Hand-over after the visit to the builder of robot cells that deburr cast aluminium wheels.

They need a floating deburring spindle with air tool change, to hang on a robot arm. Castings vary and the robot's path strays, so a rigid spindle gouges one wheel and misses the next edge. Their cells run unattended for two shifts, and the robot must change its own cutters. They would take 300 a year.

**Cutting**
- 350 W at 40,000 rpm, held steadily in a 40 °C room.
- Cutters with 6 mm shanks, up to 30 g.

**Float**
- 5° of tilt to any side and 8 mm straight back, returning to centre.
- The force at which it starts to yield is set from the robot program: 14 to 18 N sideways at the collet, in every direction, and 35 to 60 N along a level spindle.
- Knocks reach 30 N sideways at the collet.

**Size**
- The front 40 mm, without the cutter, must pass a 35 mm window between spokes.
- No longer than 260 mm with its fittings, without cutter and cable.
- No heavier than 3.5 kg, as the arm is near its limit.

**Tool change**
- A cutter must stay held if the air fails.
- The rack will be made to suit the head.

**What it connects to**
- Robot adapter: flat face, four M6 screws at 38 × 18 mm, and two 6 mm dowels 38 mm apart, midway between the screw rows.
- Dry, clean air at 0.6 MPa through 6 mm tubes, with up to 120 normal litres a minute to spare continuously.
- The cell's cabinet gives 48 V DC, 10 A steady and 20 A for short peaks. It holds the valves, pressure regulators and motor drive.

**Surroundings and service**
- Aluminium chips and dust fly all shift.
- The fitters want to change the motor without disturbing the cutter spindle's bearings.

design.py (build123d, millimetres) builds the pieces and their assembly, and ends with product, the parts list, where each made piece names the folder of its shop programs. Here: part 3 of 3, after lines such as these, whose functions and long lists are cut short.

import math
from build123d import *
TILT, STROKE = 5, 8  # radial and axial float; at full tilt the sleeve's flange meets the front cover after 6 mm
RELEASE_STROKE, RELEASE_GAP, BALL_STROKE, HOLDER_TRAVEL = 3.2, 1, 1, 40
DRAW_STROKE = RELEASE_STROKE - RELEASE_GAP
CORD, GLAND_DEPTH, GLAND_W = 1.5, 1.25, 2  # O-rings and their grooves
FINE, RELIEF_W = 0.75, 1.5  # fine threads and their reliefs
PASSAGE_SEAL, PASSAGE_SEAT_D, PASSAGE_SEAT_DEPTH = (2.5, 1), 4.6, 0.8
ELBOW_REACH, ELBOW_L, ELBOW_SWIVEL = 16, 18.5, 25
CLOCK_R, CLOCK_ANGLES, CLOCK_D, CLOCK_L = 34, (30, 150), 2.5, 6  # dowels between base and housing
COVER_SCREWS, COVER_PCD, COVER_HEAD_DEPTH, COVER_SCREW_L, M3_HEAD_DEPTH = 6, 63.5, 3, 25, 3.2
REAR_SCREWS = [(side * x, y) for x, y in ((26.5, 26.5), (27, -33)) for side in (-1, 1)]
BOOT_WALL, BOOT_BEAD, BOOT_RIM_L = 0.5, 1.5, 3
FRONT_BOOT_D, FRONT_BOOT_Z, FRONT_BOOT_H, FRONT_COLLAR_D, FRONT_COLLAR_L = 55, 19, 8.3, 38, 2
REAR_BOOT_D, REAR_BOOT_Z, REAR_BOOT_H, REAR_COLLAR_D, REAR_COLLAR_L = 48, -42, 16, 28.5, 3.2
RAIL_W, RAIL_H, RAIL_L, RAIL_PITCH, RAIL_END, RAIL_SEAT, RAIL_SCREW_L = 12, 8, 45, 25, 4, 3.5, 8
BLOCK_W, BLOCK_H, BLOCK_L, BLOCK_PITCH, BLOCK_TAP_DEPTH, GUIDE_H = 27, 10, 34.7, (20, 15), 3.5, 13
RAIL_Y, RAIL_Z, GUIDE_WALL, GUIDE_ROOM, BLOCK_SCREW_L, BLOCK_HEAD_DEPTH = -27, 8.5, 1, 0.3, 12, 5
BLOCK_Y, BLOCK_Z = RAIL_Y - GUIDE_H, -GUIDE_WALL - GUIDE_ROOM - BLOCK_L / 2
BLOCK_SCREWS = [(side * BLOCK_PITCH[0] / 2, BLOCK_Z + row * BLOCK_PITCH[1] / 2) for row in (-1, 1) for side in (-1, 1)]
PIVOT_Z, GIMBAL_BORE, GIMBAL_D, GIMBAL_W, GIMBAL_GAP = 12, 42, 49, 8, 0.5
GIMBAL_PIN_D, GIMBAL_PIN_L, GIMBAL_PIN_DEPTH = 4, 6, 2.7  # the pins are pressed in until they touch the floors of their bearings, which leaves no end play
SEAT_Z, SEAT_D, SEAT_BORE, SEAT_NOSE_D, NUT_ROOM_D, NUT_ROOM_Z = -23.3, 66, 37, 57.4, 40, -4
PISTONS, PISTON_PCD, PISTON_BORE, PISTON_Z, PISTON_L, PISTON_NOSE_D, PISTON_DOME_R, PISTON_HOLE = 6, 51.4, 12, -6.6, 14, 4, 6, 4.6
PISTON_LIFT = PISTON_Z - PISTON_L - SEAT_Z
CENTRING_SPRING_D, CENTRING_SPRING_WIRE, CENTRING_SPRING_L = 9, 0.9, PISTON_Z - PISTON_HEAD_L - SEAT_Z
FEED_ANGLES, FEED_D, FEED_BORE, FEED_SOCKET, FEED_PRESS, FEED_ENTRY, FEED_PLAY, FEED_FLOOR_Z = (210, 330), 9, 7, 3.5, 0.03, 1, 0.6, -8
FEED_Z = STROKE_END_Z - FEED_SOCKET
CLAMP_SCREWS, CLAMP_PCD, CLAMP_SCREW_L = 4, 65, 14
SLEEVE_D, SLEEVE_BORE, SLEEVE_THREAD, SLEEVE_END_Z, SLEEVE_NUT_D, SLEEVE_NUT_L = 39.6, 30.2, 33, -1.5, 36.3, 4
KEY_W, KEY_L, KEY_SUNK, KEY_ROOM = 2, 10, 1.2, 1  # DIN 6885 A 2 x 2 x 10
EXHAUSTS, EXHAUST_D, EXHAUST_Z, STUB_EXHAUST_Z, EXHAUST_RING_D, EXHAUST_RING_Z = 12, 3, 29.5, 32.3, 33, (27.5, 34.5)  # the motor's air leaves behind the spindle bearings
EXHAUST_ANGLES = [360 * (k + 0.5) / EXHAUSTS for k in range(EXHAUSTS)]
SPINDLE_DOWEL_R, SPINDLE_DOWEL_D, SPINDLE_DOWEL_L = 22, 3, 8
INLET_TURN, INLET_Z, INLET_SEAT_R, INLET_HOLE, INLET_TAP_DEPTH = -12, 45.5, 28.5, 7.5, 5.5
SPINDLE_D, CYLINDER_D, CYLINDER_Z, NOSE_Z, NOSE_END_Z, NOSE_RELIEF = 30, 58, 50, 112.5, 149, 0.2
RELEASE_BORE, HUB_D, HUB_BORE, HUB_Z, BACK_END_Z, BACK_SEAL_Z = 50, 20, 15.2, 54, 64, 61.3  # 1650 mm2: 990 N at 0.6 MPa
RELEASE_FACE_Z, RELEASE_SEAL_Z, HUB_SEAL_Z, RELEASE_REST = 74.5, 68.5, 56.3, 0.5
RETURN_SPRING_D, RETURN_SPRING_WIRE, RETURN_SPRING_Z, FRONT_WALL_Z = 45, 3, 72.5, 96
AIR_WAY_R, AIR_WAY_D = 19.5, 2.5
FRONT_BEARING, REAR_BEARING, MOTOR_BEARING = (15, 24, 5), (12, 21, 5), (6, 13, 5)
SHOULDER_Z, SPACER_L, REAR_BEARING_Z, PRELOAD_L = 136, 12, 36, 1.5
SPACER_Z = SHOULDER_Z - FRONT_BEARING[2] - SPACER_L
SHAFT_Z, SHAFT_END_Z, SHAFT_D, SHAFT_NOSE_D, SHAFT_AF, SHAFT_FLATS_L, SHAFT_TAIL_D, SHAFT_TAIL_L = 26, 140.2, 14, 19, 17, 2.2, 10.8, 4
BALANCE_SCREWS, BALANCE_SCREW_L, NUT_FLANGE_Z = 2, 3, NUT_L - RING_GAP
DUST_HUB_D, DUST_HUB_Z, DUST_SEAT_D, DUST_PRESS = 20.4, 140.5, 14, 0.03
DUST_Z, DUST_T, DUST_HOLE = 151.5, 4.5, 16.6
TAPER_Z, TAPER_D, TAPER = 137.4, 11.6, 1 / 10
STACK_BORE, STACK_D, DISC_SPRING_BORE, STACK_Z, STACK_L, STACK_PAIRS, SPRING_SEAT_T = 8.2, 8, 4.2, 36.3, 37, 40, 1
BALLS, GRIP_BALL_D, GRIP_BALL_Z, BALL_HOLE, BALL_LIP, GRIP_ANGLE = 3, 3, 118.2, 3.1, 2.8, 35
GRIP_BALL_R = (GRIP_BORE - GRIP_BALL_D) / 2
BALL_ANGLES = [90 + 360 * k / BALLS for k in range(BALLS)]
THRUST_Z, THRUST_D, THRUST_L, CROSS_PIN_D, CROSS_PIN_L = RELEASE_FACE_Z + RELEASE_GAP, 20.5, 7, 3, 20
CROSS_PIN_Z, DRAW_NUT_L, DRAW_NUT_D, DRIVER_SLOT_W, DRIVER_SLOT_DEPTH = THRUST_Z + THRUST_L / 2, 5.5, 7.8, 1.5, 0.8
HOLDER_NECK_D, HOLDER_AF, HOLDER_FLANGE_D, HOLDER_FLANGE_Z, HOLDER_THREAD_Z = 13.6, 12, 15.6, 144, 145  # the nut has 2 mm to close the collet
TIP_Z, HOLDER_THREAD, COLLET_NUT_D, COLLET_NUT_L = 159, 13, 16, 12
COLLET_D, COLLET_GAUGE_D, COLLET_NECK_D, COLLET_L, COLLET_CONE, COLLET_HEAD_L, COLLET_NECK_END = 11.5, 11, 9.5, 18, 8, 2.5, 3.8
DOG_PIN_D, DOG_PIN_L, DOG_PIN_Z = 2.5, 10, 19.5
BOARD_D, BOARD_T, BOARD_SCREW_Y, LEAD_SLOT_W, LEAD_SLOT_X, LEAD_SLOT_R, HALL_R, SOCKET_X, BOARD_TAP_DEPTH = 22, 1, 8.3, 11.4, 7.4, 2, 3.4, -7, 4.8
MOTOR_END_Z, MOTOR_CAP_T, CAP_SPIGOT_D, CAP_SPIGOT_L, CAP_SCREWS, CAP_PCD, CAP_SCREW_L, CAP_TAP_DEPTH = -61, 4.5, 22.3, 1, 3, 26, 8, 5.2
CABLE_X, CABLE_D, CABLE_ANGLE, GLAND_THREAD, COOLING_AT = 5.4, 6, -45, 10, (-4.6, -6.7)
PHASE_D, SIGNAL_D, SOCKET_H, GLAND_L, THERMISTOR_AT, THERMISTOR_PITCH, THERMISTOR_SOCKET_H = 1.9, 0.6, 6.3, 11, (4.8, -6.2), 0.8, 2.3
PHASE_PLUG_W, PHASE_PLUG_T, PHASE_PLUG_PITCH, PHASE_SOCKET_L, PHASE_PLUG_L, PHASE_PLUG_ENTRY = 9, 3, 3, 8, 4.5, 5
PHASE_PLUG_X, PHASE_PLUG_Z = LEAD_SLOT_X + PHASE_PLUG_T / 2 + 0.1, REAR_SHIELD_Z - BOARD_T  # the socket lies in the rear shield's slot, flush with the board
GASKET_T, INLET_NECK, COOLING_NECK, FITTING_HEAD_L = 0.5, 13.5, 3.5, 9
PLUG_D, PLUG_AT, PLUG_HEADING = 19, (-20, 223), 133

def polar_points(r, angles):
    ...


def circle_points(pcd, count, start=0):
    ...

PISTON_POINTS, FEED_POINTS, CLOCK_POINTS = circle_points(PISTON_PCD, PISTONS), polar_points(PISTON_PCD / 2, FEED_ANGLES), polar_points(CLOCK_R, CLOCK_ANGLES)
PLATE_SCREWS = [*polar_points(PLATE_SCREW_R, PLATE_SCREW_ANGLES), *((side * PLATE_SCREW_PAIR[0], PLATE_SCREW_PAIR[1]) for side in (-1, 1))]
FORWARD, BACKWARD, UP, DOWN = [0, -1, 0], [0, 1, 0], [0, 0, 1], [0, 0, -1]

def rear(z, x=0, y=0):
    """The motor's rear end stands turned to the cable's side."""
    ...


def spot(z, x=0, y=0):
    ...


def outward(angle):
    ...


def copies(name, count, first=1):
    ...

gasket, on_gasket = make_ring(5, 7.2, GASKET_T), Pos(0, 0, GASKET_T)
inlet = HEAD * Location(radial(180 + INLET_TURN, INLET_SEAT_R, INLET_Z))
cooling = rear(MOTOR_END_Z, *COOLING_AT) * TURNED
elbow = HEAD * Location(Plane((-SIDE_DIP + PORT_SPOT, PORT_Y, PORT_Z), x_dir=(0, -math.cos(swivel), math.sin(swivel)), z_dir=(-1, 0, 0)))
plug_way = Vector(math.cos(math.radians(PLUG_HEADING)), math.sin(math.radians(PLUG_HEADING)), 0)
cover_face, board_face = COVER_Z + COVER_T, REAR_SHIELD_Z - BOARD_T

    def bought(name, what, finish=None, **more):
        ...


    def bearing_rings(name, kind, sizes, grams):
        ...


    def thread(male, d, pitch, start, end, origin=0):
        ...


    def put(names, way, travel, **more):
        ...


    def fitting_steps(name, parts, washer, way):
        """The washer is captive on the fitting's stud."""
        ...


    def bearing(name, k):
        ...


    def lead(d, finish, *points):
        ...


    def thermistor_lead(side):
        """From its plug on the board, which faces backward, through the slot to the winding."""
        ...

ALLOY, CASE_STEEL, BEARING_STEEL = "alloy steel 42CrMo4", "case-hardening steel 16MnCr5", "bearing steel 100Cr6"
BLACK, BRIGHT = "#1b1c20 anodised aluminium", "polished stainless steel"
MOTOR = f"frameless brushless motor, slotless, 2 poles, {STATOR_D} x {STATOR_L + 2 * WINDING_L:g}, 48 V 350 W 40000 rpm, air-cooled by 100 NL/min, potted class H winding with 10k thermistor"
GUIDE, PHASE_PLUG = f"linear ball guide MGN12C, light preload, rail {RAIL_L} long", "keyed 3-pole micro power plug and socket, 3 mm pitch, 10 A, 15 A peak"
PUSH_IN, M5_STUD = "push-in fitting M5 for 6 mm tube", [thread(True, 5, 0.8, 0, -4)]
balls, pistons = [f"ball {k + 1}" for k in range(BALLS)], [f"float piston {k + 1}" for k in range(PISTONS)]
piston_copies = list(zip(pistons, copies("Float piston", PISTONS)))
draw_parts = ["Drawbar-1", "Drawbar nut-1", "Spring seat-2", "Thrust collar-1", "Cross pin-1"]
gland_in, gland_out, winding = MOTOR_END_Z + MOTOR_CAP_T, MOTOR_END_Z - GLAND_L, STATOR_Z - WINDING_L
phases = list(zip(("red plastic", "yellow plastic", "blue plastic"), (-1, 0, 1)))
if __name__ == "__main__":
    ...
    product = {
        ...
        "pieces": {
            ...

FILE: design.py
            **bought("Clamp screw", f"ISO4762 M3x{CLAMP_SCREW_L} with locking patch", "blackened steel"),  # tightened to 1 N m
            **bought("Board screw", "ISO4762 M2x5 with locking patch"),
            **bought("Cap screw", f"ISO4762 M2x{CAP_SCREW_L} with locking patch", "blackened steel"),
            **bought("Housing dowel", f"ISO2338 {CLOCK_D}x{CLOCK_L}"),
            **bought("Gimbal pin", f"hardened dowel pin ISO 8734 {GIMBAL_PIN_D} m6 x {GIMBAL_PIN_L}, greased", "steel", material=BEARING_STEEL),
            **bought("Spindle dowel", f"ISO2338 {SPINDLE_DOWEL_D}x{SPINDLE_DOWEL_L}"),
            **bought("Cross pin", f"hardened dowel pin ISO 8734 {CROSS_PIN_D} m6 x {CROSS_PIN_L}", "steel", material=BEARING_STEEL),
            **bought("Dog pin", f"ISO2338 {DOG_PIN_D}x{DOG_PIN_L}"),
            **bought("Key", f"parallel key DIN 6885 A {KEY_W}x{KEY_W}x{KEY_L}", "steel", material="steel C45"),
            **bought("Grip ball", f"BALL {GRIP_BALL_D}"),
            **bought("Float seal", f"ORING {FEED_D}x{CORD}, 50 Shore A, greased", material="rubber NBR"),
            **bought("Passage seal", "ORING {}x{}".format(*PASSAGE_SEAL), material="rubber NBR"),
            **bought("Cylinder seal", "ORING 47x1.5", material="rubber NBR"),
            **bought("Hub seal", "ORING 17x1.5", material="rubber NBR"),
            **bought("Front boot", f"rolling boot {FRONT_BOOT_D} x {FRONT_COLLAR_D}, wall {BOOT_WALL}, with a collar that grips", "black rubber", material="rubber NBR", flexible=True),
            **bought("Rear boot", f"rolling boot {REAR_BOOT_D} x {REAR_COLLAR_D}, wall {BOOT_WALL}, with a collar that grips", "black rubber", material="rubber FKM", flexible=True),
            **bought("Guide rail", GUIDE, "steel", material=BEARING_STEEL, grams=29),
            **bought("Guide block", GUIDE, "steel", material=BEARING_STEEL, grams=34,
                     threads=[{"male": False, "d": 3, "pitch": 0.5, "from": [x, -GUIDE_H, z - BLOCK_Z], "to": [x, BLOCK_TAP_DEPTH - GUIDE_H, z - BLOCK_Z]} for x, z in BLOCK_SCREWS]),
            **bearing_rings("Front", "angular contact ball bearing 71802", FRONT_BEARING, 7),
            **bearing_rings("Rear", "angular contact ball bearing 71801", REAR_BEARING, 6),
            **bearing_rings("Motor", "deep groove ball bearing 686", MOTOR_BEARING, 2.4),
            **bought("Spindle wave spring", "wave spring for a 21 mm bore, free height 2.5, 40 N at 1.5", "steel", material="stainless spring steel 301", grams=0.3),
            **bought("Motor wave spring", "wave spring for a 13 mm bore, free height 1.6, 12 N at 1", "steel", material="stainless spring steel 301", grams=0.1),
            **bought("Disc springs", "80 disc springs DIN 2093 A 8 x 4.2 x 0.4 in nested pairs, free length 40, 225 N fitted, 370 N released", "blackened steel", material="spring steel", grams=9),
            **bought("Collet", "precision collet ER11 for 6 mm shanks, ISO 15488", "steel", material="spring steel", grams=4.5),
            **bought("Collet nut", "balanced mini collet nut ER11 M, M13 x 0.75, 16 x 12", BRIGHT, material=ALLOY, grams=7, threads=[thread(False, HOLDER_THREAD, FINE, -COLLET_NUT_L, -COLLET_NECK_END)]),
            **bought("Stator", MOTOR, "copper", material="copper", grams=93),
            **bought("Rotor", MOTOR, "dark grey steel", material="steel", grams=27),
            **bought("Sensor magnet", "ring magnet 9 x 6 x 3, magnetised across", "nickel", material="steel", grams=0.8),
            **bought("Float elbow", "push-in elbow M5 for 6 mm tube", "#d9dadc plastic", material="PBT-GF30", grams=4, threads=M5_STUD),
            **bought("Release fitting", "long " + PUSH_IN, "nickel", material="brass C360", grams=7, threads=M5_STUD),
            **bought("Release fitting button", "long " + PUSH_IN, "white plastic", material="acetal (POM)", grams=0.2),
            **bought("Cooling fitting", PUSH_IN, "nickel", material="brass C360", grams=4, threads=M5_STUD),
            **bought("Cooling fitting button", PUSH_IN, "blue plastic", material="acetal (POM)", grams=0.2),
            **bought("Sealing washer", "sealing washer M5, 7.2 x 5 x 0.5", "white plastic", material="PA6", grams=0.02),
            **bought("Cable gland", "EMC cable gland M10 x 1 for 4 to 6 mm", "nickel", material="brass C360", grams=7, threads=[thread(True, GLAND_THREAD, 1, 0, -MOTOR_CAP_T)]),
            **bought("Phase socket", PHASE_PLUG, "black plastic", material="PPS-GF40", grams=0.6),
            **bought("Phase plug", PHASE_PLUG, "black plastic", material="PPS-GF40", grams=0.6),
            **bought("Motor plug", "keyed circular motor plug, 3 power poles of 16 A and 7 signal poles", "chrome", material="zinc", grams=35),
        },
        "bodies": {
            "frame": ["Base-1"],
            "seat": ["Pivot seat-1", "Seat plate-1", *copies("Plate screw", len(PLATE_SCREWS)), *copies("Float seal", 2, PISTONS + 1), *copies("Centring spring", PISTONS), "Guide rail-1",
                     *copies("Rail screw", 2), *copies("Gimbal pin", 2, 3)],
            **{name: [copy, seal] for (name, copy), seal in zip(piston_copies, copies("Float seal", PISTONS))},
            "gimbal ring": ["Gimbal ring-1", *copies("Gimbal pin", 2)],
            "spindle body": ["Centring disc-1", "Clamp sleeve-1", "Key-1", "Sleeve nut-1", "Spindle dowel-1", "Clamp ring-1", *copies("Clamp screw", CLAMP_SCREWS), "Release fitting-1",
                             "Release fitting button-1", "Cylinder back-1", "Cylinder seal-1", "Cylinder-1", "Return spring-1", "Bearing cap-1", *copies("Front bearing outer", 2),
                             "Outer spacer-1", *copies("Rear bearing outer", 2), "Spindle wave spring-1", "Motor tube-1", "Stator-1", "Front shield-1", "Rear shield-1", "Motor wave spring-1",
                             *copies("Motor bearing outer", 2), "Hall board-1", *copies("Board screw", 2), "Shield nut-1", "Phase socket-1", "Phase plug-1", "Motor cap-1",
                             *copies("Cap screw", CAP_SCREWS), "Cable gland-1", "Cooling fitting-1", "Cooling fitting button-1", *copies("Sealing washer", 2, 2)],
            "release piston": ["Release piston-1", "Cylinder seal-2", "Hub seal-1"],
            "shaft": ["Spindle shaft-1", *copies("Front bearing inner", 2), "Inner spacer-1", *copies("Rear bearing inner", 2), "Front nut-1", "Rear nut-1",
                      *copies("Balance screw", 2 * BALANCE_SCREWS), "Spring seat-1", "Disc springs-1",
                      "Motor shaft-1", *copies("Motor bearing inner", 2), "Rotor-1", "Balance ring-1", "Sensor magnet-1", "Drive dog-1", "Dog pin-1"],
            "drawbar": draw_parts,
            **{name: [copy] for name, copy in zip(balls, copies("Grip ball", BALLS))},
            "holder": ["Tool holder-1", "Dust cover-1", "Collet-1", "Collet nut-1"],
        },
        "joins": [
            *[[dowel, "Base-1", "press"] for dowel in copies("Housing dowel", 4)], *[[tube, "Rear cover-1", "press"] for tube in copies("Feed tube", 2)],
            *[[pin, "Gimbal ring-1", "press"] for pin in copies("Gimbal pin", 2)], *[[pin, "Pivot seat-1", "press"] for pin in copies("Gimbal pin", 2, 3)],
            ["Spindle dowel-1", "Clamp sleeve-1", "press"], ["Cross pin-1", "Thrust collar-1", "press"], ["Dog pin-1", "Motor shaft-1", "press"], ["Dust cover-1", "Tool holder-1", "press"],
            ["Collet-1", "Collet nut-1", "snap"],
            ["Front boot-1", "Front cover-1", "glue"], ["Rear boot-1", "Rear cover-1", "glue"],
            ["Seat plate-1", "Pivot seat-1", "glue"], ["Plug screw-1", "Rear cover-1", "glue"],  # anaerobic sealant under the screwed plate and on the plug's thread
            # retaining compound for 180 C; the sensor magnet is lined up with the rotor's poles before it sets
            ["Stator-1", "Motor tube-1", "glue"], ["Rotor-1", "Motor shaft-1", "glue"], ["Balance ring-1", "Motor shaft-1", "glue"], ["Sensor magnet-1", "Motor shaft-1", "glue"],
            ["Sleeve nut-1", "Clamp sleeve-1", "glue"], ["Cylinder back-1", "Cylinder-1", "glue"], ["Bearing cap-1", "Cylinder-1", "glue"],
            ["Front nut-1", "Spindle shaft-1", "glue"], ["Rear nut-1", "Spindle shaft-1", "glue"], ["Drawbar nut-1", "Drawbar-1", "glue"],
            ["Front shield-1", "Motor tube-1", "glue"], ["Front shield-1", "Cylinder back-1", "glue"], ["Shield nut-1", "Motor tube-1", "glue"],
            *[[screw, nut, "glue"] for nut, first in (("Front nut-1", 1), ("Rear nut-1", BALANCE_SCREWS + 1)) for screw in copies("Balance screw", BALANCE_SCREWS, first)],
        ],
        "joints": [
            {"name": "axial float", "type": "slide", "on": "frame", "moves": "seat", "at": spot(BLOCK_Z, 0, RAIL_Y - RAIL_H / 2), "axis": BACKWARD, "range": [0, STROKE]},
            # the gimbal's stop is a cone of 5 degrees: both hinges can't be at their ends together
            {"name": "side float", "type": "hinge", "on": "seat", "moves": "gimbal ring", "at": spot(PIVOT_Z), "axis": UP, "range": [-TILT, TILT]},
            {"name": "up float", "type": "hinge", "on": "gimbal ring", "moves": "spindle body", "at": spot(PIVOT_Z), "axis": [-1, 0, 0], "range": [-TILT, TILT],
             "holds_by": ["Float piston-5", "Centring disc-1"]},
            *[{"name": name, "type": "slide", "on": "seat", "moves": name, "at": spot(PISTON_Z, x, y), "axis": BACKWARD, "range": [0, PISTON_LIFT]} for name, (x, y) in zip(pistons, PISTON_POINTS)],
            {"name": "spin", "type": "hinge", "on": "spindle body", "moves": "shaft", "at": spot(SPACER_Z), "axis": BACKWARD},
            {"name": "release", "type": "slide", "on": "spindle body", "moves": "release piston", "at": spot(RELEASE_SEAL_Z), "axis": FORWARD, "range": [0, RELEASE_STROKE]},
            {"name": "draw", "type": "slide", "on": "shaft", "moves": "drawbar", "at": spot(CROSS_PIN_Z), "axis": FORWARD, "range": [0, DRAW_STROKE]},
            *[{"name": name, "type": "slide", "on": "drawbar", "moves": name, "at": spot(GRIP_BALL_Z, x, y), "axis": outward(angle), "range": [0, BALL_STROKE], "after": {"release": RELEASE_STROKE}}
              for name, angle, (x, y) in zip(balls, BALL_ANGLES, polar_points(GRIP_BALL_R, BALL_ANGLES))],
            {"name": "tool change", "type": "slide", "on": "drawbar", "moves": "holder", "at": spot(TAPER_Z), "axis": FORWARD, "range": [0, HOLDER_TRAVEL], "comes_out": True,
             "after": {"release": RELEASE_STROKE, **{name: BALL_STROKE for name in balls}}},
        ],
        "followers": [
            *[{"joint": name, "between": [copy, "Centring disc-1"], "toward": -1} for name, copy in piston_copies],
            {"joint": "draw", "between": ["Thrust collar-1", "Release piston-1"], "toward": -1},
        ],
        "stops": [
            {"joint": "axial float", "at": 0, "between": ["Pivot seat-1", "Base-1"]},
            {"joint": "axial float", "at": STROKE, "between": ["Seat plate-1", "Rear cover-1"]},
            *[{"joint": joint, "at": end, "between": ["Centring disc-1", "Pivot seat-1"]} for joint in ("side float", "up float") for end in (-TILT, TILT)],
            *[{"joint": name, "at": 0, "between": [copy, "Pivot seat-1"]} for name, copy in piston_copies],
            {"joint": "release", "at": 0, "between": ["Release piston-1", "Cylinder back-1"]},
            {"joint": "release", "at": RELEASE_STROKE, "between": ["Release piston-1", "Cylinder-1"]},
        ],
        # each boot's collar and inner wall go with the spindle: the motor's whole rear end, with what it holds, carries the rear one aside
        "bends": [*[["Front boot-1", copy] for copy in ("Clamp sleeve-1", "Centring disc-1")],
                  *[["Rear boot-1", copy] for copy in ("Motor tube-1", "Shield nut-1", "Phase plug-1", "Motor cap-1", *copies("Cap screw", CAP_SCREWS))]],
        "springs": [
            *[{"copy": copy, "from": ["frame", spot(FEED_Z, x, y)], "to": ["seat", spot(FEED_FLOOR_Z, x, y)]} for copy, (x, y) in zip(copies("Float spring", 2), FEED_POINTS)],
            *[{"copy": copy, "from": ["seat", spot(SEAT_Z, x, y)], "to": [name, spot(SEAT_Z + CENTRING_SPRING_L, x, y)]}
              for copy, name, (x, y) in zip(copies("Centring spring", PISTONS), pistons, PISTON_POINTS)],
            {"copy": "Return spring-1", "from": ["release piston", spot(RETURN_SPRING_Z)], "to": ["spindle body", spot(FRONT_WALL_Z)]},
            {"copy": "Disc springs-1", "from": ["drawbar", spot(STACK_Z)], "to": ["shaft", spot(STACK_Z + STACK_L)]},
        ],
        "drives": [
            {"joint": "spin", "by": ["Stator-1", "Rotor-1"], "rated": 0.084, "peak": 0.15, "speed": 40000 * 6, "brake": False},
            {"joint": "release", "by": ["Cylinder-1", "Release piston-1"], "rated": 990, "peak": 990, "speed": 30},
        ],
        "tools": [{"on": "Collet nut-1", "at": spot(TIP_Z), "payload_kg": 0.03}],
        # Supplies, all from the controller's cabinet by the motor plug:
        #   U, V, W: inverter, 48 V, 8 A running and 15 A peak; three 1 mm2 cores to the phase plug and on to the stator. The cabinet fuses this rail, and its stop button's safety relay opens it.
        #   5 V, 15 mA of the 50 mA that the sensor rail gives, and 0 V: to the Hall board's socket; H1, H2, H3 and the line of the winding's thermistor, which trips at 140 C,
        #   come back to the controller's inputs by the same cable.
        #   Screen: from the plug's shell to the gland's contact spring, which earths the motor.
        # Air, by 6 mm tube: float 0.1 to 0.4 MPa at the elbow; release 0.6 MPa at the side fitting, vented to clamp;
        # cooling at the motor cap, throttled in the cabinet from 0.3 MPa to 100 NL/min, which leaves 0.01 MPa in the motor.
        # Interlocks in the cabinet: the release valve opens only when the Hall signals show standstill; the inverter starts only when the release line's pressure switch
        # has dropped, cooling air flows, and the rack's light barrier has seen the dust cover's rim at its clamped place.
        "cables": [
            {"d": CABLE_D, "finish": "black rubber", "through": [["spindle body", list(rear(gland_in, CABLE_X).position), BACKWARD], ["spindle body", list(rear(gland_out, CABLE_X).position), BACKWARD],
                                                               ["frame", [18, 92, 37], [0.66, 0.56, -0.5]], ["frame", [57, 115, 18], [0.77, 0.48, -0.42]],
                                                               ["frame", [77, 145, 6], [-0.05, 0.98, -0.18]], ["frame", [48, 176, CABLE_D / 2], [-0.83, 0.56, 0]],
                                                               ["frame", [*PLUG_AT, PLUG_D / 2], list(plug_way)]]},
            *[lead(PHASE_D, colour, (gland_in, CABLE_X + 0.6, k * PHASE_D), (PHASE_PLUG_Z - PHASE_PLUG_L, PHASE_PLUG_X, k * PHASE_PLUG_PITCH)) for colour, k in phases],
            *[lead(PHASE_D, colour, *[(z, PHASE_PLUG_X, k * PHASE_PLUG_PITCH) for z in (PHASE_PLUG_Z + PHASE_SOCKET_L, winding)]) for colour, k in phases],
            *[lead(SIGNAL_D, colour, (gland_in, CABLE_X - 1.2, y), (board_face - SOCKET_H, SOCKET_X, 1.4 * y))
              for colour, y in zip(("black plastic", "white plastic", "red plastic", "green plastic", "brown plastic", "grey plastic"), (-1.75, -1.05, -0.35, 0.35, 1.05, 1.75))],
            *[thermistor_lead(side) for side in (-1, 1)],
        ],
        "order": [
            put("Base-1", UP, 0),
            put(copies("Housing dowel", 2), FORWARD, 10),
            put(copies("Housing dowel", 2, 3), BACKWARD, 10),
            {"group": "carriage", "steps": [
                {"put": ["Pivot seat-1"]},
                *[step for (name, copy), seal in zip(piston_copies, copies("Float seal", PISTONS))
                  for step in ({"group": name, "steps": [{"put": [copy]}, put(seal, FORWARD, 15)]}, put("@" + name, BACKWARD, 30))],
                put(copies("Centring spring", PISTONS), BACKWARD, 15),
                {"group": "plate", "steps": [{"put": ["Seat plate-1"]}, put(copies("Float seal", 2, PISTONS + 1), FORWARD, 5)]},
                put("@plate", BACKWARD, 15),
                put(copies("Plate screw", len(PLATE_SCREWS)), BACKWARD, 20),
                {"group": "gimbal", "steps": [{"put": ["Centring disc-1"]}, put("Gimbal ring-1", FORWARD, 15), put("Gimbal pin-1", outward(0), 10), put("Gimbal pin-2", outward(180), 10)]},
                put("@gimbal", FORWARD, 20),
                put("Gimbal pin-3", UP, 10),
                put("Gimbal pin-4", DOWN, 10),
                put(["Guide rail-1", "Guide block-1"], DOWN, 10),
                put(copies("Rail screw", 2), DOWN, 15, aside={"Guide block-1": [0, RAIL_PITCH, 0]})]},  # the block is run onto its plastic arbor meanwhile
            put("@carriage", BACKWARD, 55),
            put(copies("Block screw", len(BLOCK_SCREWS)), DOWN, 20),
            put("Float housing-1", FORWARD, 25),
            {"group": "cover", "steps": [{"put": ["Front cover-1"]}, put("Front boot-1", FORWARD, 10)]},
            put("@cover", FORWARD, 10),
            put(copies("Cover screw", COVER_SCREWS), FORWARD, 35),
            {"group": "sleeve", "steps": [{"put": ["Clamp sleeve-1"]}, put("Key-1", UP, 25), put("Spindle dowel-1", FORWARD, 10)]},
            put("@sleeve", FORWARD, 35),
            put("Sleeve nut-1", BACKWARD, 45),
            put("Passage seal-1", BACKWARD, 5),
            {"group": "rear cover", "steps": [{"put": ["Rear cover-1"]}, put("Plug screw-1", [-1, 0, 0], 6), put(copies("Feed tube", 2), FORWARD, 12), put(copies("Float spring", 2), FORWARD, 20)]},
            put("@rear cover", BACKWARD, 35),
            put(copies("Rear screw", len(REAR_SCREWS)), BACKWARD, 30),
            *fitting_steps("elbow", ["Float elbow-1"], "Sealing washer-1", [-1, 0, 0]),
            {"group": "spindle", "steps": [
                {"put": ["Spindle shaft-1"]},
                put(bearing("Front", 1), BACKWARD, 125),
                put(["Inner spacer-1", "Outer spacer-1"], BACKWARD, 120),
                put(bearing("Front", 2), BACKWARD, 110),
                put("Front nut-1", BACKWARD, 100),
                # grease holds the balls in the head
                {"group": "gripper", "steps": [{"put": ["Drawbar-1"]}, *[put(copy, outward(angle), 6) for copy, angle in zip(copies("Grip ball", BALLS), BALL_ANGLES)]]},
                put("@gripper", FORWARD, 115),
                put("Thrust collar-1", BACKWARD, 60),
                put("Cross pin-1", UP, 25),
                # seats and discs are stacked on a mandrel, and slid from it onto the rod's end, 5 mm inside the shaft's mouth
                put("Spring seat-1", BACKWARD, 55),
                put("Disc springs-1", BACKWARD, 55),
                put("Spring seat-2", BACKWARD, 15),
                put("Drawbar nut-1", BACKWARD, 15),
                # the shaft is balanced to G2.5 (0.1 g mm) here, with the rear bearings and their nut fitted for the time and marked
                put(copies("Balance screw", BALANCE_SCREWS), BACKWARD, 10),
                put("Cylinder-1", BACKWARD, 130),
                put("Return spring-1", BACKWARD, 75),
                {"group": "release piston", "steps": [{"put": ["Release piston-1"]}, put("Cylinder seal-2", BACKWARD, 20), put("Hub seal-1", BACKWARD, 8)]},
                put("@release piston", BACKWARD, 55),
                {"group": "back", "steps": [{"put": ["Cylinder back-1"]}, put("Cylinder seal-1", FORWARD, 8)]},
                put("@back", BACKWARD, 45),
                put("Spindle wave spring-1", BACKWARD, 30),
                put(bearing("Rear", 1), BACKWARD, 30),
                put(bearing("Rear", 2), BACKWARD, 25),
                put("Rear nut-1", BACKWARD, 20),
                put(copies("Balance screw", BALANCE_SCREWS, BALANCE_SCREWS + 1), BACKWARD, 18),
                put("Bearing cap-1", FORWARD, 20),
                {"group": "motor", "steps": [
                    {"put": ["Motor tube-1"]},
                    put("Stator-1", FORWARD, 55),
                    put("Front shield-1", FORWARD, 15),
                    {"group": "rotor", "steps": [{"put": ["Motor shaft-1"]}, put("Rotor-1", BACKWARD, 50), put("Balance ring-1", BACKWARD, 18), put(bearing("Motor", 1), BACKWARD, 15),
                                                 put(bearing("Motor", 2), FORWARD, 20), put("Sensor magnet-1", BACKWARD, 8), put("Drive dog-1", FORWARD, 12), put("Dog pin-1", [1, 0, 0], 15)]},
                    put("@rotor", BACKWARD, 80),  # balanced to G2.5 before it goes in
                    put("Motor wave spring-1", BACKWARD, 15),
                    put("Rear shield-1", BACKWARD, 20),
                    put("Hall board-1", BACKWARD, 10),
                    put(copies("Board screw", 2), BACKWARD, 12),
                    put("Shield nut-1", BACKWARD, 12),  # the shield is turned to time the Hall sensors before this is tightened
                    put(["Phase socket-1", "Phase plug-1"], BACKWARD, 25),  # mated while the cap is slid back along the cable
                    {"group": "cap", "steps": [{"put": ["Motor cap-1"]}, put("Cable gland-1", BACKWARD, 8)]},
                    put("@cap", BACKWARD, 8),
                    put(copies("Cap screw", CAP_SCREWS), BACKWARD, 20),
                    *fitting_steps("cooling fitting", ["Cooling fitting-1", "Cooling fitting button-1"], "Sealing washer-3", BACKWARD)]},
                put("@motor", BACKWARD, 12)]},
            put("@spindle", FORWARD, 140),
            put("Clamp ring-1", FORWARD, 120),
            put(copies("Clamp screw", CLAMP_SCREWS), FORWARD, 20),
            *fitting_steps("release fitting", ["Release fitting-1", "Release fitting button-1"], "Sealing washer-2", outward(180 + INLET_TURN)),
            put("Rear boot-1", BACKWARD, 45),
            # each holder is balanced with its cover, and goes in while the release is open
            {"group": "holder", "steps": [{"put": ["Tool holder-1"]}, put("Dust cover-1", BACKWARD, 45),
                                          {"group": "collet", "steps": [{"put": ["Collet nut-1"]}, put("Collet-1", BACKWARD, 14)]}, put("@collet", FORWARD, 18)]},
            put("@holder", FORWARD, HOLDER_TRAVEL),
            put("Motor plug-1", UP, 25),
        ],
        "show": [
            {"move": {"spin": 360, "side float": TILT}, "seconds": 0.6, "steady": True},
            {"move": {"spin": 720, "side float": 0, "up float": TILT}, "seconds": 0.5, "steady": True},
            {"move": {"spin": 1080, "side float": -TILT, "up float": 0}, "seconds": 0.5, "steady": True},
            {"move": {"spin": 1440, "side float": 0, "up float": -TILT}, "seconds": 0.5, "steady": True},
            {"move": {"spin": 1800, "up float": 0}, "seconds": 0.5, "steady": True},
            {"move": {"spin": 2160, "axial float": STROKE}, "seconds": 0.6, "steady": True},
            {"move": {"spin": 2520, "axial float": 0}, "seconds": 0.6},
            {"move": {"release": RELEASE_STROKE}, "seconds": 0.3},
            {"move": {name: BALL_STROKE for name in balls}, "seconds": 0.1},
            {"move": {"tool change": HOLDER_TRAVEL}, "seconds": 0.8},
            {"move": {"tool change": 0}, "seconds": 0.8},
            {"move": {name: 0 for name in balls}, "seconds": 0.1},
            {"move": {"release": 0}, "seconds": 0.3},
        ],
        "carries": [{"on": ["Collet nut-1"], "newtons": 30, "way": [1, 0, 0]}],
        "spec": {
            "grams": 3000,
            "volts": 48,
            "watts": 350,
            "mates": [["Base-1", "M6"], ["Cylinder-1", "M4"]],
            "work": [{"drive": "release", "by": "fluid", "out": "draw", "travel": DRAW_STROKE, "newtons": 370, "rated": 990}],
            "loads": [{"in": "Cylinder-1", "bar": 6}, {"in": "Pivot seat-1", "bar": 4}],
            "flows": [
                {"of": "air", "bar": 4, "in": list((elbow * on_gasket * Pos(ELBOW_L - 2, 0, ELBOW_REACH)).position), "out": spot(PISTON_Z - PISTON_L / 2, *PISTON_POINTS[0]), "bore": 1},
                {"of": "air", "bar": 6, "in": list((inlet * Pos(0, 0, INLET_NECK + 3)).position), "out": spot(BACK_END_Z - 2, *circle_points(2 * AIR_WAY_R, 1, 180 + INLET_TURN)[0]), "bore": 2},
                {"of": "air", "bar": 0.1, "in": list((cooling * Pos(0, 0, COOLING_NECK + 3)).position), "out": spot(EXHAUST_Z, *polar_points(SLEEVE_D / 2 - 1, EXHAUST_ANGLES)[0])},
            ],
        },
        # seats for the P4 spindle bearings, and the dust cover's press fit
        "tolerances": {
            "Spindle shaft": {"features": [{"at": [d / 2, 0, z - SHAFT_Z], "size": "js5"} for d, z in ((FRONT_BEARING[0], SPACER_Z), (REAR_BEARING[0], REAR_BEARING_Z + REAR_BEARING[2]))]},
            "Cylinder": {"features": [{"at": [FRONT_BEARING[1] / 2, 0, SPACER_Z - NOSE_Z], "size": "JS5"}]},
            "Dust cover": {"features": [{"at": [DUST_SEAT_D / 2, 0, (DUST_HUB_Z + HOLDER_FLANGE_Z) / 2 - DUST_Z], "size": "H6"}]},
        },
        "stands": False,
        "mounted": ["Base-1"],
        "part_of": "industrial robot",
    }
